Hand-over after the visit to a marine survey service company that builds and repairs its own field equipment.

They need a drifting buoy that measures how momentum and heat pass between sea and air. It must record the wind in three directions close above the waves, together with the buoy's own motion, so that the motion can be subtracted ashore. They will build three a year.

**Use**
- Two people put it over the side of a small boat through a 900 mm gate. It weighs 40 kg at most and travels upright in a van with 2.0 m of headroom.
- It stands unaided on a deck heeled 15 degrees.
- Wind is measured at least 0.8 m above still water, ten times a second.
- One trip lasts 30 hours at 5 W average. Their electronics run on 14.4 V nominal.
- It is out for a day or so in salt water, then rinsed. Electronics to IP67.
- It reports its position from anywhere offshore, and its light can be seen at one nautical mile on a clear night.

**Loads that must break nothing**
- A drogue below: 100 N steady, 1000 N snatch. The buoy turns freely, and must not twist the line.
- A breaking wave: 150 N sideways on the wind sensor's head.
- A 700 N snatch on one handhold when it is hauled out.

**Must fit**
- Their 24 V, 2 A supply and RS-232 service lead, through one 8-way M12 connector reached from the deck.

**Cost and shop**
- Aim for 9,000 euros a buoy in parts and shop hours.
- The maker is a small machine and sheet-metal shop. There is no money for moulds. Its router takes plank up to 100 mm thick. One fitter assembles and services each buoy with hand tools.

The designer's answer:

**What the sea and the crew ask**

Nothing on this buoy is driven. Three load cases size the structure: 1000 N down at the keel, 150 N sideways at the head, and 700 N up on a handhold. The gate limits the width and the van the height.

**1. A disc that follows the waves**

The choice is between a slim spar and a flat disc. A 200 mm spar of 35 kg would draw 1.09 m, and the 100 N drogue would sink it another 0.32 m (100 N / (0.0314 m² × 10,050 N/m³)). The wind height would wander. An 800 mm disc sinks 20 mm under the same pull, so the disc wins.

Its waterline also gives the stability: 0.0201 m⁴ / 0.0341 m³ = 0.59 m of metacentric radius. It is 802 mm wide over its seam straps.

**2. Solid foam in three layers**

A moulded shell needs a tool, and floods if it is holed. Closed-cell foam needs neither mould nor seal. The float is 190 mm thick, more than the router takes, so it is glued from layers of 80, 60 and 50 mm. The lower seam also holds the anchors of the tie rods.

**3. Metal carries the loads, foam only floats**

Bolting the deck straight to foam would crush it. Eight M10 rods pass through the float on a 610 mm circle. PVC sleeves take the force of their nuts. Between each rod's two sleeves, a 110 mm laminate disc spreads pull or push into the foam: 350 N over 9,180 mm² is 38 kPa.

Two 60 × 10 mm aluminium bars join four of the rods and carry the deck plate through hard pads. They are also the handholds, over four drained pockets in the foam, each 120 × 100 mm and 30 mm deep. A 700 N snatch at mid-span gives 700 × 564 / 4 = 99 N m. At the countersunk hole near the middle the section modulus is about 770 mm³, so the stress is about 130 MPa, against a yield of about 240 MPa.

**4. A keel to stand on and to pull from**

Four 4 mm stainless legs join a hub to a 500 mm ballast ring 736 mm below the deck. The ring keeps weight low and is the foot ashore. An open ring lets the drogue line through.

The snatch puts 250 N on each of four rods. It bends a leg near the hub with 250 N × 0.27 m, about 90 MPa in a 34 × 4 mm section, and the bolted tab with 250 × 22 / 107 = 51 MPa. A bought swivel eye under the hub lets the buoy turn without twisting the line.

**5. Wind without moving parts**

Cups and vanes can't follow three directions ten times a second. Sound can: a 150 mm path takes 0.15 / 340 = 0.44 ms, so six shots take under 3 ms. Three paths, tilted 45 degrees, cross 850 mm above the deck and 977 mm above the water.

A complete research anemometer would take a large part of 9,000 euros. The shop can turn hubs and saw tube, so we build it round six bought transducers.

The slim stem, 18 mm with a 3 mm wall, disturbs the wind little. The wave bends it with 150 N × 0.289 m = 43 N m where it leaves its shoulder; 43,400 / 460 mm³ is 94 MPa. Lower down, 96 N m tilts the housing about its rim. The farthest of its six M4 screws takes about 700 N, or 80 MPa in shear. In the deck bars the same wave makes a couple of about 440 N over their 233 mm spacing, and from its worst direction about 75 MPa at the countersunk holes.

**6. One dry core that lifts out**

Electronics fixed inside the float would be serviced through a hatch. Instead a PVC canister, 160 mm outside and 140 mm inside, hangs from the deck plate on four pillars. Bars, plate and canister come out as one core.

Each acetal cap has two O-rings of 3.5 mm cord in 2.8 mm glands, a 20 % squeeze. Its screws lie outside the seals. Two jacking holes draw it out with ordinary screws.

The motion sensor sits on the buoy's axis, just below the waterline, on a flanged tray. The pillars are unevenly spaced, so it goes in at one heading only.

**7. Power for a trip, and a reserve to be found by**

Twenty lithium-ion cells give 14.4 V × 17.5 Ah = 252 Wh. Three quarters of that at 5 W lasts 38 hours. Then the sensors shut down, and the last quarter keeps the satellite modem and the light going. Antenna and light stand on 88 mm posts. A magnet held to the light's post starts the buoy, so the hull has no switch to seal.

**8. Leads out of the weather**

The transducers' leads run inside arms, spars, struts and stem. Resin closes the way at the stem's foot, so a leak in the head can't reach the board. The leads between deck and canister have slack loops, most of them in a 220 × 170 mm well, and can be plugged in with the plate or the anemometer held 150 mm up.

**Making three a year**

- Foam layers, laminate discs and pads: routed, with corners that a cutter can reach.
- Keel legs, ring and bars: laser-cut; edges that hands meet are chamfered.
- Tray, shelf and board carrier: laser-cut; tray and carrier are bent from 2.5 mm sheet.
- Caps, posts, hubs and anemometer housing: turned, then drilled.
- Deck plate: milled from 20 mm plate, pocketed to a 5 mm skin over the well.
- Stem, arms and rod sleeves: sawn from tube. Spars: bent from tube.
- Battery cradle: printed in nylon, since its pocket and lugs would need several set-ups to machine.
- Bought: fasteners, seals, connectors, transducers, battery, motion sensor, modem, antenna, anode and swivel.

**Putting it together**

1. Glue the lower sleeves and spreader discs into the bottom layer, the other two layers on top, and the upper sleeves in from above; strap the seams; fit the rods.
2. Weld the keel in a jig, add the swivel and anode, and bolt it on. The hull now stands.
3. Fit tray, boards and battery to the top cap; test; close the canister and test it under vacuum.
4. Hang the canister from the deck plate, lower this core by its bars, and fix the bars to the rods.
5. Bond the anemometer's head with its leads in, test it, inject the resin, close the housing and bolt it to its collar.

For service, four nuts free the core. A transducer sits in a soft boot and can be cut out and changed.

**Check against the brief**

- Gate 900 mm: met, 802 mm. Headroom 2.0 m: met, 1.73 m.
- Mass 40 kg: the budget is 31 kg, and a heavy grade of foam brings the estimate to 35 kg. Met on paper; to be weighed.
- Standing at 15 degrees: met by estimate. The ring's 250 mm radius under a centre of mass 575 mm up gives 23 degrees. A 380 mm ring would give 18, and a rolling boat eats those 3 degrees.
- Wind height 0.8 m: met, 0.98 m at 35 kg. Ten readings a second: flight time allows it; to be tested.
- Momentum and heat: wind and motion are recorded together, and flight times both ways also give the air's temperature, read slightly high by its humidity; to be tested. Heat lost by evaporation isn't measured: it needs a fast humidity sensor, which isn't in the model. Whether the company wants it must be asked before release.
- 30 hours at 5 W and 14.4 V: met by calculation, 38 hours.
- IP67: to be tested.
- A day in salt water, then a rinse: stainless steel and anodised aluminium are kept apart by barrier paste, and the keel has a zinc anode; to be tested.
- Position reports: a satellite modem and receiver are fitted; to be tested. Light at one mile: an estimated 6 cd gives 6 / 1852² = 1.7 microlux, against about 0.2 needed; to be tested. The anemometer's housing hides it from about a tenth of the horizon: missed there. A second light must fill that gap. Its place between bars and mast bolts, its lead's way into the canister, whose five ports are taken, and its share of the reserve have to be worked out.
- Turning without twisting the line: a swivel is fitted; to be tested.
- Drogue, 100 N: met, 20 mm of extra draught. Snatch, 1000 N: the keel holds, but the float has only 600 N of reserve and goes under if the pull lasts. So the drogue line gets a 500 N weak link. The snatch would part it: missed, until a shock cord keeps the pull under 500 N. The cord's length and stiffness depend on how far waves drive buoy and drogue apart, which has to be measured at sea.
- Wave, 150 N: by calculation it breaks nothing, even on the top hub. There it bends a lower spar with about 18 N m: 18,000 / 136 mm³ = 132 MPa in the 12 × 2 mm tube, where 10 × 1 mm would see 310 MPa, past yield. The stem takes 150 × 0.555 = 83 N m at its shoulder, or 181 MPa. The cage's glued joints are to be tested. Staying upright is missed. The wave's moment about the waterline, 150 × 1.11 = 167 N m from the top hub, exceeds the estimated 55 N m of righting moment. It can turn the buoy over, and a disc is stable upside down too. The drogue's 100 N, 0.58 m down, adds 58 N m at most, and 5 kg more in the ring, all that the 40 kg leave, 43 N under water × 0.61 m = 26 N m: still 28 too few. So the buoy must not be put out when breaking seas are forecast, a limit to settle with the company, and must have its drogue in case one breaks all the same; to be tried in waves.
- Handhold, 700 N: the bar holds. Gripped at its very end, one rod takes about 760 N and presses the foam with 83 kPa; to be tested. A lost grip drops the buoy, and 24 mm under the bar would be tight for gloves; the pockets in the foam make it 54 mm. They reach only 20 mm past the bar's sides, so fingers enter through √(20² + 24²) = 31 mm: to be tried with gloves.
- Service connector: met, one 8-way M12 socket on the deck plate takes both 24 V and RS-232.
- One fitter with hand tools: to be tested.
- 9,000 euros: not costed. The home-built anemometer, the routed foam and the absence of moulds serve it.

**A buoy that can still capsize**

The second light and the drogue line with its shock cord aren't in the model that follows. Both hold up the buoy's release, and so do the company's answers on breaking seas and on evaporation.

design.py (build123d, millimetres) builds the pieces and their assembly, and ends with product, the parts list, where each made piece names the folder of its shop programs. Its other words: bodies: what moves as one, the first standing still; joins: how the copies of a body hold; joints: a tree, each at 0 in the pose drawn; cables: drawn only; order: each copy with the way it comes from, and how far; show: about six seconds of the product at work; spins: how it spins; yearly: how many are made in a year; spec: the ratings, loads, sizes and flows of such a product; balances: it walks, flies, swims or balances. Part 1 of 3:

FILE: design.py
"""A drifting air-sea flux buoy: foam disc, sealed logger canister and three-axis sonic anemometer."""

from math import asin, cos, degrees, radians, sin, sqrt, tan

from build123d import *


LEAD = 0.5  # lead-in chamfer of spigots and seats
SLIP, BOND = 0.2, 0.1  # play on the diameter of a pilot or a tube as drawn, and of a glued seat between machined faces
DRILL_POINT, REAM_STOCK = 118, 0.2
TAP_DRILL = {3: 2.5, 4: 3.3, 5: 4.2, 6: 5, 8: 6.8}
CLEAR = {3: 3.4, 4: 4.5, 5: 5.5, 6: 6.6, 8: 9, 10: 11, 16: 17.5}
SINK = {4: 8.96, 5: 11.2, 8: 17.92}  # ISO 10642 heads
CLINCH_HOLE = {3: 4.2, 4: 5.4}

# Float: three glued layers of closed-cell foam
FLOAT_D, DECK_EDGE = 800, 4
DECK_T, MIDDLE_T = 50, 60
KEEL_T, BILGE = 80, 45  # under water
FLOAT_T = DECK_T + MIDDLE_T + KEEL_T
FLOAT_BORE = 164
WELL_L, WELL_W, WELL_R = 220, 170, 10  # wet room under the deck plate
STRAP_W, STRAP_T, STRAP_R = 20, 1, FLOAT_D / 2 + BOND

# Tie rods and deck bars
RODS, ROD_R, ROD_D, ROD_L, ROD_Z = 8, 305, 10, 265, 50
SLEEVE_D, SLEEVE_WALL, SLEEVE_HOLE = 20, 4.5, 20.4
LOAD_D, LOAD_T = 30, 2
# A disc between each rod's two sleeves anchors it in the lower seam, both ways: 350 N press the foam with 40 kPa
SPREADER_D, SPREADER_T, SPREADER_PLAY, SPREADER_Z = 110, 4, 1, -DECK_T - MIDDLE_T
BAR_L, BAR_W, BAR_T, BAR_CORNER, BAR_EDGE = 660, 60, 10, 12, 1  # the bars are the lifting handles too
BAR_TURN = -180 / RODS
BAR_OFFSET, BAR_SPAN = ROD_R * sin(radians(-BAR_TURN)), 2 * ROD_R * cos(radians(BAR_TURN))
BAR_RODS, FREE_RODS = (0, 3, 4, 7), (1, 2, 5, 6)
# Each bar is screwed to the deck plate through a hard pad, so that rods and bars carry the core and the mast's moment
BAR_SCREWS, PAD_T, PAD_RIM = [(-95, 14), (5, 14)], 4, 14
# Under the bars the deck is routed out for gloved hands, and drained through the float
GRIP_AT, GRIP_L, GRIP_W, GRIP_DEPTH, GRIP_DRAIN = 190, 120, 100, 30, 16

# Deck plate
PLATE_L, PLATE_W, PLATE_H, PLATE_CORNER = 280, 220, 20, 8
BAR_Z = PLATE_H + PAD_T
PLATE_SKIN, PLATE_RIB, PLATE_HUB = 5, 8, 120  # pocketed over the well; its rim lies on the foam
MAST_BORE, MAST_BOLT_R, MAST_BOLT_TURN = 72, 50, 22.5
PLATE_TAP = 18  # the plate's M8 holes are drilled through, and drain
DOWEL_D, DOWEL_L, DOWEL_DEPTH, DOWEL_AT = 6, 60, 12, (0, MAST_BOLT_R)  # keeps the heading
COLLAR_D, COLLAR_H, COLLAR_BORE, PILOT_H = 125, 40, 64, 3
LIMITER_HOLE = 14  # metal sleeves take the mast bolts' force, which would make the acetal creep
SERVICE_AT, SERVICE_D, SERVICE_HOLE = (-87, -17), 16, 16.5
# The service socket, M16 x 1.5, goes in from below with its lead on, and has its nut on deck
SERVICE_L, SERVICE_FLANGE, SERVICE_BACK_D, SERVICE_BACK, SERVICE_NUT_AF, SERVICE_NUT_H = 11, 4, 14, 12, 22, 5

# Posts, antenna and flasher
POST_D, POST_H, POST_EDGE = 40, 88, 2
FLASHER_AT, ANTENNA_AT = (87, -58), (-87, 58)
FINE_PITCH, RELIEF_W, RELIEF_DEPTH = 1.5, 3.15, 1.15
POST_THREAD, POST_STUD_L, POST_NUT_AF, POST_NUT_H = 25, 15, 32, 6  # M25 x 1.5
STUD_D, STUD_L, STUD_TAP = 18, 28, 32  # M18 x 1.5
POST_BORE = STUD_D - FINE_PITCH  # antenna and flasher go in and come out with their plugs on
ANTENNA_D, ANTENNA_H = 22, 42
LAMP_D, LAMP_BASE_H, LENS_H, LAMP_CAP_H = 25, 12, 26, 9
LENS_BORE, LENS_SEAT = 19, 4
LED_D, LED_T, LED_DOME, LED_Z = 10, 1.6, 3, 22  # the LED's board lies on a solid pedestal that cools it
# Each of the LED's two wires rises through a slanted hole beside the pedestal, and turns in to its pad on top of the board
LAMP_HOLE, LAMP_HOLE_R, LAMP_HOLE_TILT, LAMP_HOLE_L = 2.5, 7, 8, 21
LED_WIRE, LED_PAD, LED_PAD_T, LED_PAD_R = 1, 2, 0.2, 3.5
REFLECTOR_SLOPE, REFLECTOR_TIP = 30, 0.2
POT_D, POT_L, REED_D, REED_L = 12, 24, 4, 19  # the reed switch is potted in the flasher's stud, 100 above the deck

# Canister
HANGER_D, HANGER_L, HANGER_R, HANGER_SEAT = 16, 68, 55, 3  # each stands in a seat in the cap and in the plate
HANGER_TURNS = (45, 150, 225, 315)  # uneven, so that the motion sensor goes in at one heading only
HANGER_SINK_D, HANGER_SINK, HANGER_TAP, HANGER_DRILL = 11, 7, 16.5, 18
CAN_D, CAN_BORE = 160, 140
CAN_L = 290
SEAL_D, SEAL_L, STEP_D, STEP_L, SEAL_LEAD = 141, 40, 143, 16, 15  # the rings pass the screw holes in the wider step
CAP_FLANGE, CAP_PLUG, CAP_FLOOR, CAP_HOLLOW = 10, 38, 24, 122
CORD, GLAND_DEPTH, GLAND_W, GLANDS_AT = 3.5, 2.8, 4.8, (22, 30)  # O-ring 135 x 3.5
CAP_SCREWS, CAP_SCREW_AT, CAP_TAP, CAP_DRILL = 6, 8, 13.5, 16
JACK_R, JACK_TURN = 75, 30  # two M5 x 35 screws in each cap's flange bear on the tube, and draw the rings out of their seat
PORT_D, PORT_PITCH, PORT_L, PORT_R = 11.11, 1.27, 22.2, 26  # 7/16-20 UNF x 7/8
PORT_TAP_DRILL = 9.85
PORT_NAMES = ("sonic", "flasher", "relief", "antenna", "service")
HEX_AF, HEX_H, NOSE_D, NOSE_L, PLUG_D, PLUG_H = 19, 6, 12, 10, 15, 24
CAP_Z = 2 * HANGER_SEAT - HANGER_L
CAN_Z = CAP_Z - CAP_FLANGE
CAN_END_Z = CAN_Z - CAN_L - CAP_FLANGE

# Tray, boards and battery
SHEET_T, SHEET_R, SHEET_CORNER = 2.5, 3, 3
WEB_Y = -12  # the web's inner face, half a motion sensor off the axis
TRAY_W, TRAY_Z, SHELF_Z = 96, CAP_Z - CAP_FLOOR, -263
EAR_W, EAR_Y, NOTCH_Z, FOOT_Y = 16, 22, -109, -42
RIB_Y, RIB_END = 4, 18  # two flanges make a stiff channel of the web that carries the motion sensor
EAR_SCREWS = [(side * (TRAY_W - EAR_W) / 2, 1) for side in (1, -1)]
EAR_DOWEL_D, EAR_DOWEL_L, EAR_DOWEL_DEPTH, EAR_DOWEL_AT = 4, 12, 8, ((TRAY_W - EAR_W) / 2, 14)
EAR_TAP, EAR_DRILL = 13.5, 16
FOOT_SCREWS = [(side * 34, -31) for side in (1, -1)]
WINDOW_W, WINDOW_H, WINDOW_Z = 52, 20, -192
STANDOFF_L, BOARD_T, BOARD_HOLE, BOARD_CORNER = 10, 1.6, 3.2, 2
SMALL_SCREW_L = 8  # one M3 screw holds boards, motion sensor, modem and carrier
LOGGER_SIZE, LOGGER_HOLES, LOGGER_Z = (90, 60), (80, 50), -147
POWER_SIZE, POWER_HOLES, POWER_Z = (90, 42), (80, 32), -226
UNIT_W, UNIT_H, UNIT_BODY_W, UNIT_FLANGE, UNIT_HOLES = 46, 45, 32, 3, (39, 34)
MOTION_T, MOTION_Z, MOTION_PLUG = 24, -148, 8  # on the axis, just under the waterline
MODEM_T, MODEM_Z, MODEM_PLUG, MODEM_PLUG_X = 14, -229, 4, 9
SHELF_D = 136
CELL_PITCH, CELLS = 19, (5, 4)  # 18650 cells, standing in a shrink sleeve under their protection board
BATTERY_L, BATTERY_W, BATTERY_H = CELLS[0] * CELL_PITCH, CELLS[1] * CELL_PITCH, 72
BATTERY_GAP, BATTERY_LEAD_AT = 5.5, (-34, 24)
CUSHION_D, CUSHION_T = 60, 8
CRADLE_WALL, CRADLE_FLOOR, CRADLE_PLAY, CRADLE_DRAIN, CRADLE_LEAD = 2.5, 3, 1, 36, 1.5
STEADY_D, STEADY_L, STEADY_PLAY, STEADY_ROOT, STEADY_AT = 50, 12, 1, 44, 4.5  # the cradle's spigot is steadied in the bottom cap by an O-ring 44 x 3.5
LUG_R, LUG_W, LUG_T, LUG_TURN = 61, 14, 5, 25
CRADLE_WINDOW_W, CRADLE_WINDOW_H, CRADLE_WINDOW_R = 36, 44, 8
GROMMET_HOLE, BATTERY_HOLE, GROMMET_WALL, GROMMET_LIP = 10, 18, 2, 1  # the battery's plug passes through the larger grommet
DRYER_AT, DRYER_D, DRYER_H = (20, 33), 30, 10

# Board sockets, JST XH: ways, place along the edge, and the way the mouth faces; no two on the logger have the same number of ways
XH_PITCH, XH_ENDS, XH_DEPTH, XH_H, XH_PLUG, XH_WAYS = 2.5, 4.9, 11.5, 6.1, 3, (2, 3, 4, 5, 6, 7, 8, 12)
LOGGER_SOCKETS = {"sonic": (6, 0, 90), "flasher": (3, -23, 90), "service": (4, 23, 90),
                  "power": (8, -24, 270), "motion": (5, 1, 270), "modem": (7, 20, 270)}
POWER_SOCKETS = {"logger": (8, 24, 90), "battery": (4, 0, 180), "charge": (2, 0, 0), "reed": (2, -10, 270)}
SONIC_SOCKETS = {"logger": (6, 0, 270), "head": (12, 0, 90)}

# Keel: four legs on edge, welded to a hub and to the open ballast disc, on which the buoy stands ashore
DECK_HEIGHT = 736
KEEL_RODS, KEEL_Z = (0, 2, 4, 6), -FLOAT_T - LOAD_T
LEG_T, LEG_BEND, LEG_TAB_L, LEG_TAB_W, LEG_OFFSET = 4, 5, 40, 38, 22  # the rod passes through a tab, so far beside the leg
LEG_TURN, LEG_REACH = -degrees(asin(LEG_OFFSET / ROD_R)), sqrt(ROD_R ** 2 - LEG_OFFSET ** 2)
LEG_NECK, LEG_ROOT, LEG_WAIST, LEG_WAIST_Z, LEG_WAIST_R = 14, 48, 40, -586, 10
LEG_TOE, LEG_SOLE = 8, 22  # the toe centres the ballast
KEEL_HUB_D, KEEL_HUB_WALL, KEEL_HUB_L, KEEL_HUB_Z = 25, 4, 60, -620
STEM_ROD_D, STEM_ROD_L = 16, 155
BALLAST_D, BALLAST_BORE, BALLAST_T = 500, 430, 6  # wide enough to stand on a rolling deck
KEEL_EDGE = 0.5  # the crew holds legs and ring when it hauls the buoy out, so their free edges are broken
# M6 screws through these holes hold legs and ring down while their edges are cut; a leg's lie on its middle line
LEG_HOLES, BALLAST_HOLES, BALLAST_HOLE_R = [(250, -90), (90, -300), (150, -488)], 4, (BALLAST_D + BALLAST_BORE) / 4
ANODE_D, ANODE_H = 50, 25
SWIVEL_D, SWIVEL_H, SWIVEL_THREAD, SWIVEL_PIN, SWIVEL_HEAD, SWIVEL_LIP = 30, 44, 20, 14, 21, 8
EYE_R, EYE_WIRE, EYE_NECK = 19, 12, 10
WATER_Z = -127

# Anemometer housing
FLANGE_Z, FLANGE_T, NECK_FLARE = PLATE_H + COLLAR_H, 8, 6
BODY_D, BODY_WALL, BODY_Z, BODY_L = 65, 4, 80, 295
BODY_BORE = BODY_D - 2 * BODY_WALL
BODY_SEAT, BODY_STEP, BODY_STEP_L, BODY_FIT = 57.5, 58.8, 12, 0.1  # bored seats; the ring passes the screw holes in the wider step
BASE_SPIGOT, BASE_HOLLOW_D, BASE_HOLLOW = 30, 20, 35
BODY_RING, BODY_CORD, BODY_GLAND_DEPTH, BODY_GLAND_W, BODY_GLAND_AT = 53, 2.5, 2, 3.3, 19  # O-ring 53 x 2.5
# Six locked M4 screws hold the housing: the rated wave's 96 N m shears the worst with 700 N, 80 MPa of the 260 that A4-70 bears
BODY_SCREW, BODY_SCREW_L, BODY_SCREW_AT, BODY_TAP, BODY_DRILL = 4, 12, 8, 10.5, 13
BODY_SCREW_TURNS = (0, 60, 120, 180, 240, 310)  # one is out of step, so that the head goes on at one heading only
# The closed housing is tested under vacuum through a port beside its connector, M8 x 1 with a flat seat
TEST_AT, TEST_D, TEST_PITCH, TEST_TAP = (0, 21), 8, 1, 10
TEST_PLUG_L, TEST_HEAD_D, TEST_HEAD_H = 8, 12, 4
SONIC_DRYER_D, SONIC_DRYER_H = 24, 8  # behind the board's carrier
CARRIER_W, CARRIER_H, CARRIER_Y, SMALL_TAP, SMALL_DRILL = 44, 145, 12, 8.5, 10.5
CARRIER_SCREWS = [(side * 16, 4) for side in (1, -1)]
CARRIER_Z = BODY_Z + BASE_SPIGOT
SONIC_SIZE, SONIC_HOLES, SONIC_Z = (46, 120), (36, 84), 205
SHOULDER_Z, SHOULDER_BAND, SHOULDER_CONE, NECK_D, NECK_Z = BODY_Z + BODY_L, 9, 21, 23, 428
SHOULDER_SPIGOT, SHOULDER_HOLLOW_D, SHOULDER_HOLLOW = 15, 46, 22
SHOULDER_ROOF = SHOULDER_HOLLOW - SHOULDER_SPIGOT
STEM_D, STEM_WALL, STEM_L, STEM_SEAT = 18, 3, 299, 25
STEM_Z, STEM_BORE = NECK_Z - STEM_SEAT, STEM_D - 2 * STEM_WALL
# Resin fills the cable way round the six leads, from the shoulder's roof to above the stem's seat and pin: a leak in the head can't reach the board
POTTING_L, COAX_D, COAX_R = 50, 1.1, 3.5

# Anemometer head: three sound paths cross at HEAD_Z
HEAD_Z, HEAD_TURN, CAGE_R, CAGE_HALF = 850, -4, 127, 133
PATHS, PATH_L, PATH_TILT, ARM_TURN, ARM_AT = 3, 150, 45, 30, 90
HUB_D, HUB_TIP_D, HUB_BACK, HUB_EDGE, HUB_TAPER = 42, 22, 11, 3, 6
HUB_ROOM_D, HUB_ROOM, HUB_CAP_D, HUB_CAP_T = 14, 24, 18, 2.5
SPAR_D, SPAR_WALL, SPAR_SEAT, SPAR_WAY = 12, 2, 14, 6  # a wave on the top hub bends a lower spar with 18 N m, 132 MPa
SPAR_BEND, SPAR_LEG = 24, 18  # the lower corners too take the tightest bend that the tube bears
STRUT_D, STRUT_WALL, STRUT_SPIGOT = 9, 1.5, 12
STRUT_L = 2 * (CAGE_HALF - SPAR_BEND - SPAR_LEG)
FERRULE_D, FERRULE_L, FERRULE_LAP = 15, 20, 16
ARM_D, ARM_WALL, ARM_START, ARM_MITRE = 5, 1, 10, 45  # the mitre opens the lead's way to the transducer
ARM_L = ARM_AT - ARM_START - LEAD
CAPSULE_D, CAPSULE_L, CAPSULE_EDGE = 13, 20, 1.5
CAPSULE_ROOM_D, CAPSULE_ROOM, SENSOR_D, SENSOR_L = 6, 18.5, 8, 6
BOOT_D, BOOT_RELIEF_D, BOOT_RELIEF = 10, 9, 1  # a neoprene boot and the air behind it keep the sound out of the metal
# Three pins in line under spar 1 clock hub, stem, shoulder and housing, and mark the wind's x axis
KEY_D, KEY_L = 3, 6
KEY_BLIND = 3  # the lowest pin's hole ends in the shoulder's wall, and doesn't open the board's room
# The slots in each arm's ends straddle a pin in the hub and one in the capsule, which aims the transducer
ARM_PIN_D, HUB_PIN_L, HUB_PIN_Z, CAPSULE_PIN_L, ARM_SLOT_AT = 1.5, 12, 12.5, 4, 3
ARM_FOCUS = CAGE_HALF - ARM_AT / cos(radians(PATH_TILT))  # from the spars' plane to where the arms' axes meet
HUB_TIP = 25  # from the spars' plane to the hub's tip
HUB_CONE = (HUB_D - HUB_TIP_D) / 2
ARM_MOUTH = (HUB_TIP - ARM_FOCUS + HUB_TIP_D / 2) * cos(radians(PATH_TILT))  # along the arm, from the focus to the cone
HUB_NECK = HEAD_Z - CAGE_HALF - (STEM_Z + STEM_L - STEM_SEAT)
SLACK_R, SLACK_Z, SLACK_DROP = 22, 356, 4.5  # two turns of the leads let the housing lift clear of their plug
HUB_WAY = 16  # the lower hub's cable way ends so far above the spars

# Nuts (across flats, height, height with the nylon ring) and washers (bore, outside, thickness)
NUT = {10: (16, 8.4, 11.4), 16: (24, 14.8, 19.6)}
WASHER = {8: (8.4, 16, 1.6), 10: (10.5, 20, 2), 16: (17, 30, 3)}
SWIVEL_Z = KEEL_HUB_Z - WASHER[16][2] - SWIVEL_H
STEM_ROD_Z = SWIVEL_Z + SWIVEL_H - SWIVEL_THREAD + STEM_ROD_L
UP = (Align.CENTER, Align.CENTER, Align.MIN)
DOWN = (Align.CENTER, Align.CENTER, Align.MAX)


def polar(radius, turn):
    return radius * cos(radians(turn)), radius * sin(radians(turn))


def ring(radius, count, start=0):
    return [polar(radius, start + 360 * k / count) for k in range(count)]


def corners(size, z=0):
    return [(i * size[0] / 2, z + j * size[1] / 2) for i in (1, -1) for j in (1, -1)]


def facing(point, way):
    """A place whose z axis points that way."""
    return Location(Plane(point, z_dir=way))


def outward(radius, z, turn=0):
    """A place on a cylinder, its z axis pointing outward."""
    return Rot(0, 0, turn) * Pos(radius, 0, z) * Rot(0, 90, 0)


def radial(radius, z, count, start=0):
    return [outward(radius, z, start + 360 * k / count) for k in range(count)]


def housing_screws(radius, z):
    return [outward(radius, z + BODY_SCREW_AT, turn) for turn in BODY_SCREW_TURNS]


PORTS = dict(zip(PORT_NAMES, ring(PORT_R, len(PORT_NAMES), 270)))
MAST_BOLTS = ring(MAST_BOLT_R, 4, MAST_BOLT_TURN)
HANGERS = [polar(HANGER_R, turn) for turn in HANGER_TURNS]
JACKS = ring(JACK_R, 2, JACK_TURN)
BAR_PLANS = [Rot(0, 0, BAR_TURN + turn) * Pos(0, -BAR_OFFSET) for turn in (0, 180)]
GRIPS = [plan * Pos(side * GRIP_AT, 0) for plan in BAR_PLANS for side in (1, -1)]
PLATE_SCREWS = [tuple((plan * Pos(*at)).position)[:2] for plan in BAR_PLANS for at in BAR_SCREWS]
LUGS = ring(LUG_R, 2, LUG_TURN) + ring(LUG_R, 2, -LUG_TURN)
TRAY_STANDOFFS = corners(LOGGER_HOLES, LOGGER_Z) + corners(POWER_HOLES, POWER_Z)
TRAY_NUTS = corners(UNIT_HOLES, MOTION_Z) + corners(UNIT_HOLES, MODEM_Z)
POCKETS = [((side * (WELL_L + PLATE_HUB) / 4, 0), (WELL_L - PLATE_HUB) / 2, WELL_W) for side in (1, -1)]
POCKETS += [((0, side * (WELL_W + PLATE_HUB) / 4), PLATE_HUB - 2 * PLATE_RIB, (WELL_W - PLATE_HUB) / 2) for side in (1, -1)]


def half_section(*points):
    """The (radius, z) outline of a turned piece."""
    with BuildSketch(Plane.XZ) as section:
        with BuildLine():
            Polyline(*points, close=True)
        make_face()
    return section.sketch


def folded(plane, line, thickness, radius):
    """The edge view of a bent sheet, from the corners of its middle line."""
    line = [Vector(*p) for p in line]
    ways = [(b - a).normalized() for a, b in zip(line, line[1:])]
    turns = list(zip([ways[0]] + ways, ways + [ways[-1]]))
    mitres = [Vector(-(a + b).Y, (a + b).X) * (thickness / 2 / (1 + a.dot(b))) for a, b in turns]
    with BuildSketch(plane) as edge_view:
        with BuildLine():
            Polyline(*[p + m for p, m in zip(line, mitres)], *[p - m for p, m in zip(line, mitres)][::-1], close=True)
        make_face()
        for corner, mitre, (a, b) in list(zip(line, mitres, turns))[1:-1]:
            inward = mitre if a.cross(b).Z > 0 else -mitre
            fillet(edge_view.vertices().sort_by_distance(corner + inward)[0], radius)
            fillet(edge_view.vertices().sort_by_distance(corner - inward)[0], radius + thickness)
    return edge_view.sketch


def drilled(d, depth, thread=0, thread_depth=0, mouth=0):
    """A blind hole from z = 0 downward with the drill's point, its thread, or a countersunk mouth."""
    wall = [(d / 2, -depth), (0, -depth - d / 2 / tan(radians(DRILL_POINT / 2)))]
    top = thread or d
    entry = [(mouth / 2 + LEAD, LEAD), (top / 2, (top - mouth) / 2)] if mouth else [(top / 2, LEAD)]
    step = [(thread / 2, -thread_depth), (d / 2, -thread_depth)] if thread else []
    with BuildPart() as hole:
        revolve(half_section((0, LEAD), *entry, *step, *wall), Axis.Z)
    return hole.part


def tapped(size, thread_depth, depth):
    return drilled(TAP_DRILL[size], depth, size, thread_depth)


def reamed(d, depth):
    return drilled(round(d - REAM_STOCK, 1), depth + 1, d, depth)


def key_hole(depth):
    return drilled(KEY_D + BOND, depth)


def tube(d, bore, length, edge=0):
    with BuildPart() as piece:
        with BuildSketch():
            Circle(d / 2)
            Circle(bore / 2, mode=Mode.SUBTRACT)
        extrude(amount=length)
        if edge:
            chamfer(piece.edges().filter_by(GeomType.CIRCLE), edge)
    return piece.part


# ---- Float and frame ----

def float_plan():
    with BuildSketch() as plan:
        Circle(FLOAT_D / 2)
        Circle(FLOAT_BORE / 2, mode=Mode.SUBTRACT)
        with PolarLocations(ROD_R, RODS):
            Circle(SLEEVE_HOLE / 2, mode=Mode.SUBTRACT)
        with Locations(*GRIPS):
            Circle(GRIP_DRAIN / 2, mode=Mode.SUBTRACT)
    return plan.sketch


def make_deck_layer():
    with BuildPart() as layer:
        extrude(float_plan(), DECK_T)
        fillet(layer.faces().sort_by(Axis.Z)[-1].outer_wire().edges(), DECK_EDGE)
        with BuildSketch():
            RectangleRounded(WELL_L, WELL_W, WELL_R)
        extrude(amount=DECK_T, mode=Mode.SUBTRACT)
        with BuildSketch(Plane.XY.offset(DECK_T - GRIP_DEPTH)):
            with Locations(*GRIPS):
                RectangleRounded(GRIP_L, GRIP_W, WELL_R)
        extrude(amount=GRIP_DEPTH, mode=Mode.SUBTRACT)
    return layer.part


def make_middle_layer():
    with BuildPart() as layer:
        extrude(float_plan(), MIDDLE_T)
        with BuildSketch():
            with PolarLocations(ROD_R, RODS):
                Circle((SPREADER_D + SPREADER_PLAY) / 2)
        extrude(amount=SPREADER_T, mode=Mode.SUBTRACT)
    return layer.part


def make_keel_layer():
    with BuildPart() as layer:
        extrude(float_plan(), KEEL_T)
        chamfer(layer.faces().sort_by(Axis.Z)[0].outer_wire().edges(), BILGE)
    return layer.part


def make_seam_strap():
    return tube(2 * (STRAP_R + STRAP_T), 2 * STRAP_R, STRAP_W)


def make_rod_sleeve():
    return tube(SLEEVE_D, SLEEVE_D - 2 * SLEEVE_WALL, -SPREADER_Z - SPREADER_T)


def make_lower_sleeve():
    return tube(SLEEVE_D, SLEEVE_D - 2 * SLEEVE_WALL, KEEL_T)


def make_spreader():
    return tube(SPREADER_D, CLEAR[ROD_D], SPREADER_T)


def make_load_washer():
    return tube(LOAD_D, CLEAR[ROD_D], LOAD_T)


def bar_plan():
    with BuildSketch() as plan:
        RectangleRounded(BAR_L, BAR_W, BAR_CORNER)
        with GridLocations(BAR_SPAN, 0, 2, 1):
            Circle(CLEAR[ROD_D] / 2, mode=Mode.SUBTRACT)
    return plan.sketch


def make_deck_bar():
    with BuildPart() as bar:
        extrude(bar_plan(), BAR_T)
        chamfer([edge for face in bar.faces().filter_by(Plane.XY) for edge in face.outer_wire().edges()], BAR_EDGE)
        with Locations(*[(*at, BAR_T) for at in BAR_SCREWS]):
            CounterSinkHole(CLEAR[8] / 2, SINK[8] / 2, counter_sink_angle=90)
    return bar.part


PAD_AT, PAD_PITCH = tuple((a + b) / 2 for a, b in zip(*BAR_SCREWS)), BAR_SCREWS[1][0] - BAR_SCREWS[0][0]


def make_bar_pad():
    with BuildPart() as pad:
        with BuildSketch():
            SlotCenterToCenter(PAD_PITCH, 2 * PAD_RIM)
            with GridLocations(PAD_PITCH, 0, 2, 1):
                Circle(CLEAR[8] / 2, mode=Mode.SUBTRACT)
        extrude(amount=PAD_T)
    return pad.part


def leg_web():
    """A leg's outline below its bend, as (radius, height from the tab's face): an arm from the rod to the hub, and a foot from there to the ballast."""
    top, neck, inner, outer = -LEG_T - LEG_BEND, -LEG_NECK, LEG_REACH - LEG_TAB_L / 2, LEG_REACH + LEG_TAB_L / 2
    hub, root = KEEL_HUB_D / 2, KEEL_HUB_Z + (KEEL_HUB_L - LEG_ROOT) / 2 - KEEL_Z
    sole, bore, waist = BALLAST_T - DECK_HEIGHT - KEEL_Z, (BALLAST_BORE - 2 * SLIP) / 2, (LEG_WAIST, LEG_WAIST_Z - KEEL_Z)
    with BuildSketch() as web:
        with BuildLine():
            Polyline((outer, top), (inner, top), (inner, neck - LEG_NECK / 2), (hub, root + LEG_ROOT), (hub, root), (bore - LEG_TOE, sole - LEG_T), (bore, sole - LEG_T),
                     (bore, sole), (bore + LEG_SOLE, sole), (bore + LEG_SOLE, sole + LEG_T), waist, (outer, neck), close=True)
        make_face()
        fillet(web.vertices().sort_by_distance((*waist, 0))[0], LEG_WAIST_R)
    return web.sketch


def free_edges(edges):
    """The long sides of a leg's arm and foot, which a hand meets; the short ones are welded, or lead into the bend."""
    return [edge for edge in edges if edge.length > 2 * LEG_ROOT]


def both_mouths(places, thickness):
    """Both ends of the holes through a plate; the places lie in its middle plane."""
    return [place * side * Pos(0, 0, thickness / 2) for place in places for side in (Rot(), Rot(180, 0, 0))]


LEG_MOUTHS = both_mouths([facing((x, 0, z), (0, 1, 0)) for x, z in LEG_HOLES], LEG_T)
BALLAST_SCREWS = ring(BALLAST_HOLE_R, BALLAST_HOLES, 180 / BALLAST_HOLES)
BALLAST_MOUTHS = both_mouths([Pos(*at, BALLAST_T / 2) for at in BALLAST_SCREWS], BALLAST_T)
KEEL_SINK = CLEAR[6] + 2 * KEEL_EDGE


def make_keel_leg():
    """The tab's face lies on z = 0; the keel's axis is the z axis."""
    line = [(LEG_TAB_W, -LEG_T / 2), (0, -LEG_T / 2), (0, -LEG_NECK)]
    with BuildPart() as leg:
        extrude(Plane.XZ * leg_web(), LEG_T / 2, both=True)
        chamfer(free_edges(leg.edges()), KEEL_EDGE)
        with Locations(*LEG_MOUTHS):
            CounterSinkHole(CLEAR[6] / 2, KEEL_SINK / 2, counter_sink_angle=90)
        extrude(folded(Plane.YZ.offset(LEG_REACH), line, LEG_T, LEG_BEND), LEG_TAB_L / 2, both=True)
        fillet(leg.edges().filter_by(Axis.Z).group_by(Axis.Y)[-1], SHEET_CORNER)
        with Locations((LEG_REACH, LEG_OFFSET)):
            Hole(CLEAR[ROD_D] / 2)
    return leg.part


def make_keel_hub():
    return tube(KEEL_HUB_D, KEEL_HUB_D - 2 * KEEL_HUB_WALL, KEEL_HUB_L)


def make_ballast_disc():
    with BuildPart() as disc:
        add(tube(BALLAST_D, BALLAST_BORE, BALLAST_T, KEEL_EDGE))
        with Locations(*BALLAST_MOUTHS):
            CounterSinkHole(CLEAR[6] / 2, KEEL_SINK / 2, counter_sink_angle=90)
    return disc.part


# ---- Deck plate and what stands on it ----

def hanger_seat():
    seat = (HANGER_D + BOND) / 2
    with BuildPart() as hole:
        revolve(half_section((0, 0), (seat + LEAD, 0), (seat, -LEAD), (seat, -HANGER_SEAT), (0, -HANGER_SEAT)), Axis.Z)
    return hole.part


def make_deck_plate():
    with BuildPart() as plate:
        with BuildSketch():
            RectangleRounded(PLATE_L, PLATE_W, PLATE_CORNER)
        extrude(amount=PLATE_H)
        chamfer(plate.edges().group_by(Axis.Z)[-1], 2 * LEAD)
        with BuildSketch():
            for centre, length, width in POCKETS:
                with Locations(centre):
                    RectangleRounded(length, width, WELL_R)
        extrude(amount=PLATE_H - PLATE_SKIN, mode=Mode.SUBTRACT)
        with Locations(*[facing((*at, 0), (0, 0, -1)) for at in HANGERS]):
            add(hanger_seat(), mode=Mode.SUBTRACT)
        with Locations((0, 0, PLATE_H)):
            CounterSinkHole(MAST_BORE / 2, MAST_BORE / 2 + 2 * LEAD, counter_sink_angle=90)
            with Locations(FLASHER_AT, ANTENNA_AT):
                CounterSinkHole((POST_THREAD + SLIP) / 2, (POST_THREAD + SLIP) / 2 + 2 * LEAD, counter_sink_angle=90)
            with Locations(*HANGERS):
                CounterBoreHole(CLEAR[6] / 2, HANGER_SINK_D / 2, HANGER_SINK)
            with Locations(*MAST_BOLTS, *PLATE_SCREWS):
                add(tapped(8, PLATE_TAP, PLATE_H), mode=Mode.SUBTRACT)
            with Locations(DOWEL_AT):
                add(reamed(DOWEL_D, DOWEL_DEPTH + 1), mode=Mode.SUBTRACT)
            with Locations(SERVICE_AT):
                Hole(SERVICE_HOLE / 2)
    return plate.part


def make_mast_collar():
    r, pilot, seat, bore = COLLAR_D / 2, (MAST_BORE - SLIP) / 2, MAST_BORE / 2, COLLAR_BORE / 2
    with BuildPart() as collar:
        revolve(half_section(
            (bore, -PILOT_H), (pilot - LEAD, -PILOT_H), (pilot, LEAD - PILOT_H), (pilot, 0), (r - LEAD, 0), (r, LEAD),
            (r, COLLAR_H - 1), (r - 1, COLLAR_H), (seat + 1, COLLAR_H), (seat, COLLAR_H - 1),
            (seat, COLLAR_H - 2 * PILOT_H), (bore, COLLAR_H - 2 * PILOT_H)), Axis.Z)
        with Locations(*MAST_BOLTS):
            Hole(LIMITER_HOLE / 2)
        with Locations(DOWEL_AT):
            Hole((DOWEL_D + BOND) / 2)
    return collar.part


def make_bolt_sleeve():
    return tube(LIMITER_HOLE - SLIP, CLEAR[8], COLLAR_H, LEAD)


def stud(d, length):
    """The outline of a fine-threaded stud under z = 0, from its tip to the shoulder."""
    root = d / 2 - RELIEF_DEPTH
    return [(root, -length), (d / 2, RELIEF_DEPTH - length), (d / 2, -RELIEF_W), (root, -RELIEF_W), (root, 0)]


def make_post():
    r, bore = POST_D / 2, POST_BORE / 2
    with BuildPart() as post:
        revolve(half_section((bore, -POST_STUD_L), *stud(POST_THREAD, POST_STUD_L), (r - LEAD, 0), (r, LEAD),
                             (r, POST_H - POST_EDGE), (r - POST_EDGE, POST_H), (bore, POST_H)), Axis.Z)
        with Locations((0, 0, POST_H)):
            Hole(STUD_D / 2, STUD_TAP)
    return post.part


LAMP_HOLES = [Rot(0, 0, turn) * Pos(LAMP_HOLE_R, 0, LAMP_BASE_H + LENS_SEAT) * Rot(0, LAMP_HOLE_TILT, 0) for turn in (90, 270)]
LED_PADS = ring(LED_PAD_R, 2, 90)


def make_flasher_base():
    r, spigot, top = LAMP_D / 2, (LENS_BORE - BOND) / 2, LAMP_BASE_H + LENS_SEAT
    with BuildPart() as base:
        revolve(half_section((POT_D / 2, -STUD_L), *stud(STUD_D, STUD_L), (r - LEAD, 0), (r, LEAD), (r, LAMP_BASE_H),
                             (spigot, LAMP_BASE_H), (spigot, top - LEAD), (spigot - LEAD, top), (LED_D / 2, top), (LED_D / 2, LED_Z),
                             (0, LED_Z), (0, POT_L - STUD_L), (POT_D / 2, POT_L - STUD_L)), Axis.Z)
        with Locations(*LAMP_HOLES):
            add(drilled(LAMP_HOLE, LAMP_HOLE_L), mode=Mode.SUBTRACT)
    return base.part


def make_flasher_lens():
    return tube(LAMP_D, LENS_BORE, LENS_H, LEAD)


def make_flasher_cap():
    """Its bright cone turns the LED's rays from 0 to 45 degrees off the axis into a ring of light, of about 6 cd on the horizon."""
    r, spigot = LAMP_D / 2, (LENS_BORE - BOND) / 2
    tip = -LENS_SEAT - (spigot - REFLECTOR_TIP) * tan(radians(REFLECTOR_SLOPE))
    with BuildPart() as cap:
        revolve(half_section((0, tip), (REFLECTOR_TIP, tip), (spigot, -LENS_SEAT), (spigot, 0),
                             (r, 0), (r, LAMP_CAP_H - POST_EDGE), (r - POST_EDGE, LAMP_CAP_H), (0, LAMP_CAP_H)), Axis.Z)
    return cap.part


# ---- Canister and its inside ----

def make_hanger():
    return tube(HANGER_D, CLEAR[6], HANGER_L, LEAD)


def make_canister():
    ramp, lead = ((wide - narrow) / 2 / tan(radians(SEAL_LEAD)) for wide, narrow in ((STEP_D, SEAL_D), (SEAL_D, CAN_BORE)))
    end = [(CAN_BORE / 2, SEAL_L + lead), (SEAL_D / 2, SEAL_L), (SEAL_D / 2, STEP_L + ramp), (STEP_D / 2, STEP_L), (STEP_D / 2, 1), (STEP_D / 2 + 1, 0), (CAN_D / 2, 0)]
    with BuildPart() as canister:
        revolve(half_section(*end, *[(r, CAN_L - z) for r, z in end[::-1]]), Axis.Z)
        for z in (CAP_SCREW_AT, CAN_L - CAP_SCREW_AT):
            with Locations(*radial(CAN_D / 2, z, CAP_SCREWS)):
                add(drilled(CLEAR[5], CAN_D - CAN_BORE, mouth=SINK[5]), mode=Mode.SUBTRACT)
    return canister.part


def plug_cap():
    """The outer face lies on z = 0, the plug points down; two O-rings seal inside the screws."""
    r, step, plug, root = CAN_D / 2, (STEP_D - SLIP) / 2, (SEAL_D - SLIP) / 2, SEAL_D / 2 - GLAND_DEPTH
    glands = [p for at in GLANDS_AT for p in ((plug, at), (root, at), (root, at + GLAND_W), (plug, at + GLAND_W))]
    side = [(r, 0), (step, 0), (step, STEP_L - 2), (plug, STEP_L - 1), *glands, (plug, CAP_PLUG - 1), (plug - 1, CAP_PLUG),
            (CAP_HOLLOW / 2 + 1, CAP_PLUG), (CAP_HOLLOW / 2, CAP_PLUG - 1)]
    with BuildPart() as cap:
        revolve(half_section((0, 0), (r - 1, 0), (r, -1), *[(x, -CAP_FLANGE - z) for x, z in side], (CAP_HOLLOW / 2, -CAP_FLOOR), (0, -CAP_FLOOR)), Axis.Z)
        with Locations(*radial(step, -CAP_FLANGE - CAP_SCREW_AT, CAP_SCREWS)):
            add(tapped(5, CAP_TAP, CAP_DRILL), mode=Mode.SUBTRACT)
        with Locations(*JACKS):
            Hole(5 / 2)
    return cap.part


def make_bottom_cap():
    with BuildPart() as cap:
        add(plug_cap())
        revolve(half_section((0, -CAP_FLOOR), (STEADY_D / 2 + 1, -CAP_FLOOR), (STEADY_D / 2, 2 - CAP_FLOOR), (STEADY_D / 2, STEADY_L - CAP_FLOOR), (0, STEADY_L - CAP_FLOOR)),
                Axis.Z, mode=Mode.SUBTRACT)
    return cap.part


def make_top_cap():
    with BuildPart() as cap:
        add(plug_cap())
        with Locations(*PORTS.values()):
            Hole(PORT_D / 2)
        with Locations(*HANGERS):
            add([hanger_seat(), tapped(6, HANGER_TAP, HANGER_DRILL)], mode=Mode.SUBTRACT)
        with Locations(*[facing((*at, -CAP_FLOOR), (0, 0, -1)) for at in EAR_SCREWS]):
            add(tapped(5, EAR_TAP, EAR_DRILL), mode=Mode.SUBTRACT)
        with Locations(facing((*EAR_DOWEL_AT, -CAP_FLOOR), (0, 0, -1))):
            add(reamed(EAR_DOWEL_D, EAR_DOWEL_DEPTH + 1), mode=Mode.SUBTRACT)
    return cap.part


def make_tray():
    """Its two ears lie on z = 0, under the top cap; its foot carries the battery shelf."""
    web, foot = WEB_Y - SHEET_T / 2, SHELF_Z - TRAY_Z + SHEET_T / 2
    rib = TRAY_W / 2 + SHEET_R + SHEET_T / 2
    with BuildPart() as tray:
        extrude(folded(Plane.YZ, [(EAR_Y, -SHEET_T / 2), (web, -SHEET_T / 2), (web, foot), (FOOT_Y, foot)], SHEET_T, SHEET_R), TRAY_W / 2, both=True)
        channel = folded(Plane.XY.offset(-RIB_END), [(-rib, RIB_Y), (-rib, web), (rib, web), (rib, RIB_Y)], SHEET_T, SHEET_R)
        extrude(channel, TRAY_Z - SHELF_Z - 2 * RIB_END, dir=(0, 0, -1))
        fillet([edge for edge in tray.edges().filter_by(Axis.X) if abs(edge.center().Y - RIB_Y) < LEAD], SHEET_CORNER)
        with BuildSketch(Plane.XZ):
            RectangleRounded(TRAY_W - 2 * EAR_W, 2 * (TRAY_Z - NOTCH_Z), SHEET_CORNER)
            with Locations((0, WINDOW_Z - TRAY_Z)):
                RectangleRounded(WINDOW_W, WINDOW_H, SHEET_CORNER)
            with Locations(*[(x, z - TRAY_Z) for x, z in TRAY_STANDOFFS + TRAY_NUTS]):
                Circle(CLINCH_HOLE[3] / 2)
        extrude(amount=TRAY_W, both=True, mode=Mode.SUBTRACT)
        tips = tray.edges().filter_by(Axis.Z).group_by(Axis.Y)
        fillet(tips[0] + tips[-1], SHEET_CORNER)
        with Locations(*EAR_SCREWS):
            Hole(CLEAR[5] / 2)
        with Locations(EAR_DOWEL_AT):
            Hole((EAR_DOWEL_D + BOND) / 2)
        with Locations(*FOOT_SCREWS):
            Hole(CLINCH_HOLE[4] / 2)
    return tray.part


def make_battery_shelf():
    with BuildPart() as shelf:
        Cylinder(SHELF_D / 2, SHEET_T, align=UP)
        with Locations(*FOOT_SCREWS):
            Hole(CLEAR[4] / 2)
        with Locations(*LUGS, DRYER_AT):
            Hole(CLINCH_HOLE[4] / 2)
        with Locations(BATTERY_LEAD_AT):
            Hole(BATTERY_HOLE / 2)
    return shelf.part


def battery_plan(grown=0):
    with BuildSketch() as plan:
        RectangleRounded(BATTERY_L + 2 * grown, BATTERY_W + 2 * grown, CELL_PITCH / 2 + grown)
    return plan.sketch


def make_battery_cradle():
    depth, spigot, root = BATTERY_H + BATTERY_GAP, (STEADY_D - STEADY_PLAY) / 2, STEADY_ROOT / 2
    steady = [(0, 0), (spigot, 0), (spigot, STEADY_AT), (root, STEADY_AT), (root, STEADY_AT + GLAND_W), (spigot, STEADY_AT + GLAND_W),
              (spigot, STEADY_L - 1), (spigot - 1, STEADY_L), (0, STEADY_L)]
    with BuildPart() as cradle:
        extrude(battery_plan(CRADLE_PLAY / 2 + CRADLE_WALL), -depth - CRADLE_FLOOR)
        chamfer(cradle.edges().group_by(Axis.Z)[0], CRADLE_LEAD)
        revolve(half_section(*[(r, -depth - CRADLE_FLOOR - z) for r, z in steady]), Axis.Z)
        with BuildSketch():
            for turn in (LUG_TURN, -LUG_TURN):
                SlotCenterToCenter(2 * LUG_R, LUG_W, rotation=turn)
        extrude(amount=-LUG_T)
        extrude(battery_plan(CRADLE_PLAY / 2), -depth, mode=Mode.SUBTRACT)
        chamfer(cradle.faces().sort_by(Axis.Z)[-1].inner_wires()[0].edges(), 2 * LEAD)
        Hole(CRADLE_DRAIN / 2)
        with Locations(*LUGS):
            Hole(CLEAR[4] / 2)
        for plane in (Plane.XZ, Plane.YZ):
            with BuildSketch(plane):
                with Locations((0, -depth / 2)):
                    RectangleRounded(CRADLE_WINDOW_W, CRADLE_WINDOW_H, CRADLE_WINDOW_R)
            extrude(amount=BATTERY_L, both=True, mode=Mode.SUBTRACT)
    return cradle.part


def make_battery_cushion():
    with BuildPart() as cushion:
        Cylinder(CUSHION_D / 2, CUSHION_T, align=UP)
    return cushion.part


def bare_board(size, holes):
    with BuildPart() as board:
        with BuildSketch():
            RectangleRounded(*size, BOARD_CORNER)
            with Locations(*corners(holes)):
                Circle(BOARD_HOLE / 2, mode=Mode.SUBTRACT)
        extrude(amount=BOARD_T)
    return board.part


def make_logger_board():
    return bare_board(LOGGER_SIZE, LOGGER_HOLES)


def make_power_board():
    return bare_board(POWER_SIZE, POWER_HOLES)


def make_sonic_board():
    return bare_board(SONIC_SIZE, SONIC_HOLES)


# ---- Anemometer ----

HOUSING_KEY = outward(BODY_D / 2, BODY_L - SHOULDER_SPIGOT / 2, HEAD_TURN)
SPIGOT_KEY, NECK_KEY = outward((BODY_SEAT - BOND) / 2, -SHOULDER_SPIGOT / 2), outward(NECK_D / 2, NECK_Z - SHOULDER_Z - STEM_SEAT / 2)
STEM_KEYS = [outward(STEM_D / 2, z) for z in (STEM_SEAT / 2, STEM_L - STEM_SEAT / 2)]
HUB_KEY = outward(NECK_D / 2, STEM_SEAT / 2 - HUB_NECK)
HUB_PINS = radial(HUB_D / 2, HUB_PIN_Z, PATHS, -ARM_TURN)
CARRIER_HOLES = corners(SONIC_HOLES, SONIC_Z) + [(0, SONIC_Z)]  # four standoffs, and the desiccant's nut


def make_sonic_base():
    r, pilot, body, spigot = COLLAR_D / 2, (MAST_BORE - SLIP) / 2, BODY_D / 2, (BODY_SEAT - BODY_FIT) / 2
    seat, step = BODY_Z - FLANGE_Z, (BODY_STEP - BODY_FIT) / 2
    top, gland, root = seat + BASE_SPIGOT, seat + BODY_GLAND_AT, BODY_SEAT / 2 - BODY_GLAND_DEPTH
    with BuildPart() as base:
        revolve(half_section(
            (PORT_D / 2, -PILOT_H), (pilot - LEAD, -PILOT_H), (pilot, LEAD - PILOT_H), (pilot, 0), (r - LEAD, 0), (r, LEAD),
            (r, FLANGE_T - 1), (r - 1, FLANGE_T), (body + NECK_FLARE, FLANGE_T), (body, FLANGE_T + NECK_FLARE), (body, seat),
            (step, seat), (step, seat + BODY_STEP_L - 1), (spigot, seat + BODY_STEP_L),
            (spigot, gland), (root, gland), (root, gland + BODY_GLAND_W), (spigot, gland + BODY_GLAND_W), (spigot, top - 1), (spigot - 1, top),
            (BASE_HOLLOW_D / 2, top), (BASE_HOLLOW_D / 2, top - BASE_HOLLOW), (PORT_D / 2, top - BASE_HOLLOW)), Axis.Z)
        with Locations(*MAST_BOLTS):
            Hole(CLEAR[8] / 2)
        with Locations(DOWEL_AT):
            Hole((DOWEL_D + BOND) / 2)
        with Locations(*housing_screws(step, seat)):
            add(tapped(BODY_SCREW, BODY_TAP, BODY_DRILL), mode=Mode.SUBTRACT)
        with Locations(*[(*at, top) for at in CARRIER_SCREWS]):
            add(tapped(3, SMALL_TAP, SMALL_DRILL), mode=Mode.SUBTRACT)
        with Locations(facing((*TEST_AT, -PILOT_H), (0, 0, -1))):
            add(drilled(TEST_D - TEST_PITCH, PILOT_H + top, TEST_D, TEST_TAP), mode=Mode.SUBTRACT)
    return base.part


def make_board_carrier():
    web = WEB_Y - SHEET_T / 2
    with BuildPart() as carrier:
        extrude(folded(Plane.YZ, [(CARRIER_Y, SHEET_T / 2), (web, SHEET_T / 2), (web, CARRIER_H)], SHEET_T, SHEET_R), CARRIER_W / 2, both=True)
        fillet(carrier.edges().filter_by(Axis.Z).group_by(Axis.Y)[-1] + carrier.edges().filter_by(Axis.Y).group_by(Axis.Z)[-1], SHEET_CORNER)
        Hole(GROMMET_HOLE / 2)
        with Locations(*CARRIER_SCREWS):
            Hole(CLEAR[3] / 2)
        with Locations(*[facing((x, WEB_Y, z - CARRIER_Z), (0, 1, 0)) for x, z in CARRIER_HOLES]):
            Hole(CLINCH_HOLE[3] / 2)
    return carrier.part


def make_sonic_housing():
    r, bore, seat, step = BODY_D / 2, BODY_BORE / 2, BODY_SEAT / 2, BODY_STEP / 2
    ramp, low, high = (step - seat) / tan(radians(SEAL_LEAD)), BASE_SPIGOT + 2, BODY_L - SHOULDER_SPIGOT - 2
    with BuildPart() as housing:
        revolve(half_section((r, 0), (r, BODY_L), (seat + LEAD, BODY_L), (seat, BODY_L - LEAD), (seat, high), (bore, high - ramp), (bore, low + ramp), (seat, low),
                             (seat, BODY_STEP_L + ramp), (step, BODY_STEP_L), (step, LEAD), (step + LEAD, 0)), Axis.Z)
        with Locations(*housing_screws(r, 0)):
            add(drilled(CLEAR[BODY_SCREW], 2 * BODY_WALL, mouth=SINK[BODY_SCREW]), mode=Mode.SUBTRACT)
        with Locations(HOUSING_KEY):
            add(key_hole(KEY_L), mode=Mode.SUBTRACT)
    return housing.part


def make_shoulder():
    r, spigot, neck, seat, top = BODY_D / 2, (BODY_SEAT - BOND) / 2, NECK_D / 2, (STEM_D + SLIP) / 2, NECK_Z - SHOULDER_Z
    with BuildPart() as shoulder:
        revolve(half_section(
            (SHOULDER_HOLLOW_D / 2, -SHOULDER_SPIGOT), (spigot - LEAD, -SHOULDER_SPIGOT), (spigot, LEAD - SHOULDER_SPIGOT), (spigot, 0), (r, 0),
            (r, SHOULDER_BAND), (neck, SHOULDER_BAND + SHOULDER_CONE), (neck, top - LEAD), (neck - LEAD, top), (seat + LEAD, top), (seat, top - LEAD),
            (seat, top - STEM_SEAT), (STEM_BORE / 2, top - STEM_SEAT), (STEM_BORE / 2, SHOULDER_ROOF), (SHOULDER_HOLLOW_D / 2, SHOULDER_ROOF)), Axis.Z)
        with Locations(SPIGOT_KEY):
            add(key_hole(KEY_BLIND), mode=Mode.SUBTRACT)
        with Locations(NECK_KEY):
            add(key_hole(KEY_L), mode=Mode.SUBTRACT)
    return shoulder.part


def make_stem():
    with BuildPart() as stem:
        add(tube(STEM_D, STEM_BORE, STEM_L))
        with Locations(*STEM_KEYS):
            add(key_hole(KEY_L), mode=Mode.SUBTRACT)
    return stem.part


def hub_sockets(arm_turn):
    """Mouths of a hub's spar and arm sockets; the spars lie in z = 0 and the arms point up."""
    arms = [Rot(0, 0, arm_turn + 360 * k / PATHS) * Pos(0, 0, ARM_FOCUS) * Rot(0, PATH_TILT, 0) * Pos(0, 0, ARM_MOUTH) for k in range(PATHS)]
    return radial(HUB_D / 2, 0, PATHS), arms


SPAR_WAY_L, ARM_WAY_L = HUB_D / 2 - 4, ARM_MOUTH - 6
HUB_NOSE = [(HUB_D / 2, HUB_TIP - HUB_CONE), (HUB_TIP_D / 2, HUB_TIP), (0, HUB_TIP)]

def hub(section, keyed=False):
    spars, arms = hub_sockets(-ARM_TURN)
    with BuildPart() as piece:
        revolve(section, Axis.Z)
        with Locations(*spars):
            add(drilled(SPAR_D + SLIP, SPAR_SEAT), mode=Mode.SUBTRACT)
            add(drilled(SPAR_WAY, SPAR_WAY_L), mode=Mode.SUBTRACT)
        with Locations(*arms):
            add(drilled(ARM_D + BOND, ARM_MOUTH - ARM_START, mouth=ARM_D + 2 * LEAD), mode=Mode.SUBTRACT)
            add(drilled(ARM_D - 2 * ARM_WALL, ARM_WAY_L), mode=Mode.SUBTRACT)
        with Locations(*HUB_PINS):
            add(drilled(ARM_PIN_D + BOND, HUB_PIN_L), mode=Mode.SUBTRACT)
        if keyed:
            with Locations(HUB_KEY):
                add(key_hole(KEY_L), mode=Mode.SUBTRACT)
    return piece.part


def make_lower_hub():
    neck, seat, way = NECK_D / 2, (STEM_D + SLIP) / 2, STEM_BORE / 2
    return hub(half_section(
        (0, HUB_WAY), (way, HUB_WAY), (way, STEM_SEAT - HUB_NECK), (seat, STEM_SEAT - HUB_NECK), (seat, LEAD - HUB_NECK), (seat + LEAD, -HUB_NECK),
        (neck - LEAD, -HUB_NECK), (neck, LEAD - HUB_NECK), (neck, -HUB_BACK - HUB_EDGE), (HUB_D / 2, HUB_TAPER - HUB_BACK - HUB_EDGE), *HUB_NOSE), keyed=True)


def make_upper_hub():
    """Built as the lower hub is, arms up; it is fitted upside down."""
    room, cap = HUB_ROOM_D / 2, (HUB_CAP_D + BOND) / 2
    return hub(half_section(
        (0, HUB_ROOM - HUB_BACK), (room, HUB_ROOM - HUB_BACK), (room, HUB_CAP_T - HUB_BACK), (cap, HUB_CAP_T - HUB_BACK), (cap, LEAD - HUB_BACK),
        (cap + LEAD, -HUB_BACK), (HUB_D / 2 - HUB_EDGE, -HUB_BACK), (HUB_D / 2, HUB_EDGE - HUB_BACK), *HUB_NOSE))


def make_hub_cap():
    with BuildPart() as cap:
        Cylinder(HUB_CAP_D / 2, HUB_CAP_T, align=UP)
        chamfer(cap.edges().group_by(Axis.Z)[-1], LEAD)
    return cap.part


SPAR_START = HUB_D / 2 - SPAR_SEAT


def make_spar():
    with BuildPart() as spar:
        with BuildLine(Plane.XZ) as path:
            FilletPolyline((SPAR_START, 0), (CAGE_R, 0), (CAGE_R, SPAR_BEND + SPAR_LEG), radius=SPAR_BEND)
        with BuildSketch(Plane.YZ.offset(SPAR_START)):
            Circle(SPAR_D / 2)
            Circle(SPAR_D / 2 - SPAR_WALL, mode=Mode.SUBTRACT)
        sweep(path=path.line)
    return spar.part


def make_strut():
    bore, spigot = STRUT_D / 2 - STRUT_WALL, (SPAR_D - SLIP) / 2 - SPAR_WALL
    end = [(bore, -STRUT_SPIGOT), (spigot - 0.3, -STRUT_SPIGOT), (spigot, 0.3 - STRUT_SPIGOT), (spigot, 0), (STRUT_D / 2, 0)]
    with BuildPart() as strut:
        revolve(half_section(*end, *[(r, STRUT_L - z) for r, z in end[::-1]]), Axis.Z)
    return strut.part


def make_ferrule():
    r, wide, narrow = FERRULE_D / 2, (SPAR_D + SLIP) / 2, (STRUT_D + SLIP) / 2
    with BuildPart() as ferrule:
        revolve(half_section((wide + 0.3, 0), (r, 0), (r, FERRULE_L - 1), (r - 1, FERRULE_L), (narrow, FERRULE_L),
                             (narrow, FERRULE_LAP), (wide, FERRULE_LAP), (wide, 0.3)), Axis.Z)
    return ferrule.part


ARM_SLOTS = [(ARM_SLOT_AT, -ARM_D), (ARM_AT - ARM_START, ARM_L + ARM_D)]  # each from its round end, out through the arm's end


def make_arm():
    """The slots lie in the +x wall, the mitre's long side."""
    with BuildPart() as arm:
        add(tube(ARM_D, ARM_D - 2 * ARM_WALL, ARM_L + ARM_D))
        split(bisect_by=Plane.XY.offset(ARM_L).rotated((0, -ARM_MITRE, 0)), keep=Keep.BOTTOM)
        with BuildSketch(Plane.YZ):
            for start, end in ARM_SLOTS:
                with Locations((0, (start + end) / 2)):
                    SlotCenterToCenter(abs(end - start), ARM_PIN_D + BOND, rotation=90)
        extrude(amount=ARM_D, mode=Mode.SUBTRACT)
    return arm.part


def make_capsule():
    """The transducer's face lies on z = 0; the arm enters from +x, and the pin from the back."""
    r, seat, relief, room, pin = CAPSULE_D / 2, (BOOT_D + BOND) / 2, BOOT_RELIEF_D / 2, CAPSULE_ROOM_D / 2, (ARM_PIN_D + BOND) / 2
    with BuildPart() as capsule:
        revolve(half_section((seat + 0.3, 0), (r - LEAD, 0), (r, LEAD), (r, CAPSULE_L - CAPSULE_EDGE), (r - CAPSULE_EDGE, CAPSULE_L), (pin, CAPSULE_L),
                             (pin, CAPSULE_ROOM), (room, CAPSULE_ROOM), (room, SENSOR_L + BOOT_RELIEF), (relief, SENSOR_L + BOOT_RELIEF), (relief, SENSOR_L),
                             (seat, SENSOR_L), (seat, 0.3)), Axis.Z)
        with Locations(outward(r, ARM_AT - PATH_L / 2)):
            add(drilled(ARM_D + BOND, r - 1), mode=Mode.SUBTRACT)
    return capsule.part


def make_boot():
    return tube(BOOT_D, SENSOR_D, SENSOR_L)


# ---- Bought parts ----

def hexagon(across_flats):
    with BuildSketch() as outline:
        RegularPolygon(across_flats / 2, 6, major_radius=False)
    return outline.sketch


def make_nut(d, across_flats, height, with_ring=0):
    flat, corner = across_flats / 2, across_flats / sqrt(3) + BOND
    edge = (corner - flat) * tan(radians(30))
    with BuildPart() as nut:
        extrude(hexagon(across_flats), height)
        revolve(half_section((0, 0), (flat - BOND, 0), (corner, edge), (corner, height - edge), (flat - BOND, height), (0, height)), Axis.Z, mode=Mode.INTERSECT)
        if with_ring:
            with Locations((0, 0, height)):
                Cone(0.47 * across_flats, 0.4 * across_flats, with_ring - height, align=UP)
        Hole(d / 2)
    return nut.part


def make_washer(size):
    bore, outside, thickness = WASHER[size]
    return tube(outside, bore, thickness)


def make_rod(d, length):
    with BuildPart() as rod:
        Cylinder(d / 2, length, align=DOWN)
        chamfer(rod.edges().group_by(Axis.Z)[0], min(0.6, 0.12 * d))
    return rod.part


def make_hex_bolt(d, length, across_flats, head):
    with BuildPart() as bolt:
        add(make_nut(d, across_flats, head))
        Cylinder(d / 2, head, align=UP)
        add(make_rod(d, length))
    return bolt.part


def make_cap_screw(d, length, head_d, key):
    with BuildPart() as screw:
        Cylinder(head_d / 2, d, align=UP)
        chamfer(screw.edges().group_by(Axis.Z)[-1], d / 12)
        add(make_rod(d, length))
        extrude(Pos(0, 0, d) * hexagon(key), -0.55 * d, mode=Mode.SUBTRACT)
    return screw.part


def make_button_screw(d, length, head_d, head, key):
    with BuildPart() as screw:
        revolve(half_section((0, 0), (head_d / 2, 0), (head_d / 2, 0.15 * head), (0.45 * head_d, 0.4 * head), (0.2 * head_d, head), (0, head)), Axis.Z)
        add(make_rod(d, length))
        extrude(Pos(0, 0, head) * hexagon(key), -0.6 * head, mode=Mode.SUBTRACT)
    return screw.part


def make_sunk_screw(d, length, key):
    with BuildPart() as screw:
        Cone(d / 2, SINK[d] / 2, (SINK[d] - d) / 2, align=DOWN)
        add(make_rod(d, length))
        extrude(hexagon(key), -0.44 * d, mode=Mode.SUBTRACT)
    return screw.part


def make_dowel(d, length):
    with BuildPart() as dowel:
        Cylinder(d / 2, length, align=UP)
        chamfer(dowel.edges().filter_by(GeomType.CIRCLE), d / 10)
    return dowel.part


def make_clinch_nut(d, outside, height):
    with BuildPart() as nut:
        Cylinder(outside / 2, height, align=UP)
        Cylinder(CLINCH_HOLE[d] / 2, 0.9, align=DOWN)
        Hole(d / 2)
    return nut.part


def make_o_ring(bore, cord):
    with BuildPart() as seal:
        Torus((bore + cord) / 2, cord / 2)
    return seal.part


def make_bulkhead():
    with BuildPart() as connector:
        extrude(hexagon(HEX_AF), HEX_H)
        Cylinder(NOSE_D / 2, HEX_H + NOSE_L, align=UP)
        add(make_rod(PORT_D, PORT_L))
    return connector.part


def make_relief_plug():
    with BuildPart() as plug:
        extrude(hexagon(HEX_AF), HEX_H)
        Cylinder(PLUG_D / 2, 2 * HEX_H, align=UP)
        chamfer(plug.edges().group_by(Axis.Z)[-1], 1)
        add(make_rod(PORT_D, PORT_L))
    return plug.part


def make_test_plug():
    with BuildPart() as plug:
        Cylinder(TEST_HEAD_D / 2, TEST_HEAD_H, align=UP)
        chamfer(plug.edges().group_by(Axis.Z)[-1], LEAD)
        add(make_rod(TEST_D, TEST_PLUG_L))
        extrude(Pos(0, 0, TEST_HEAD_H) * hexagon(4), -TEST_HEAD_H, mode=Mode.SUBTRACT)
    return plug.part
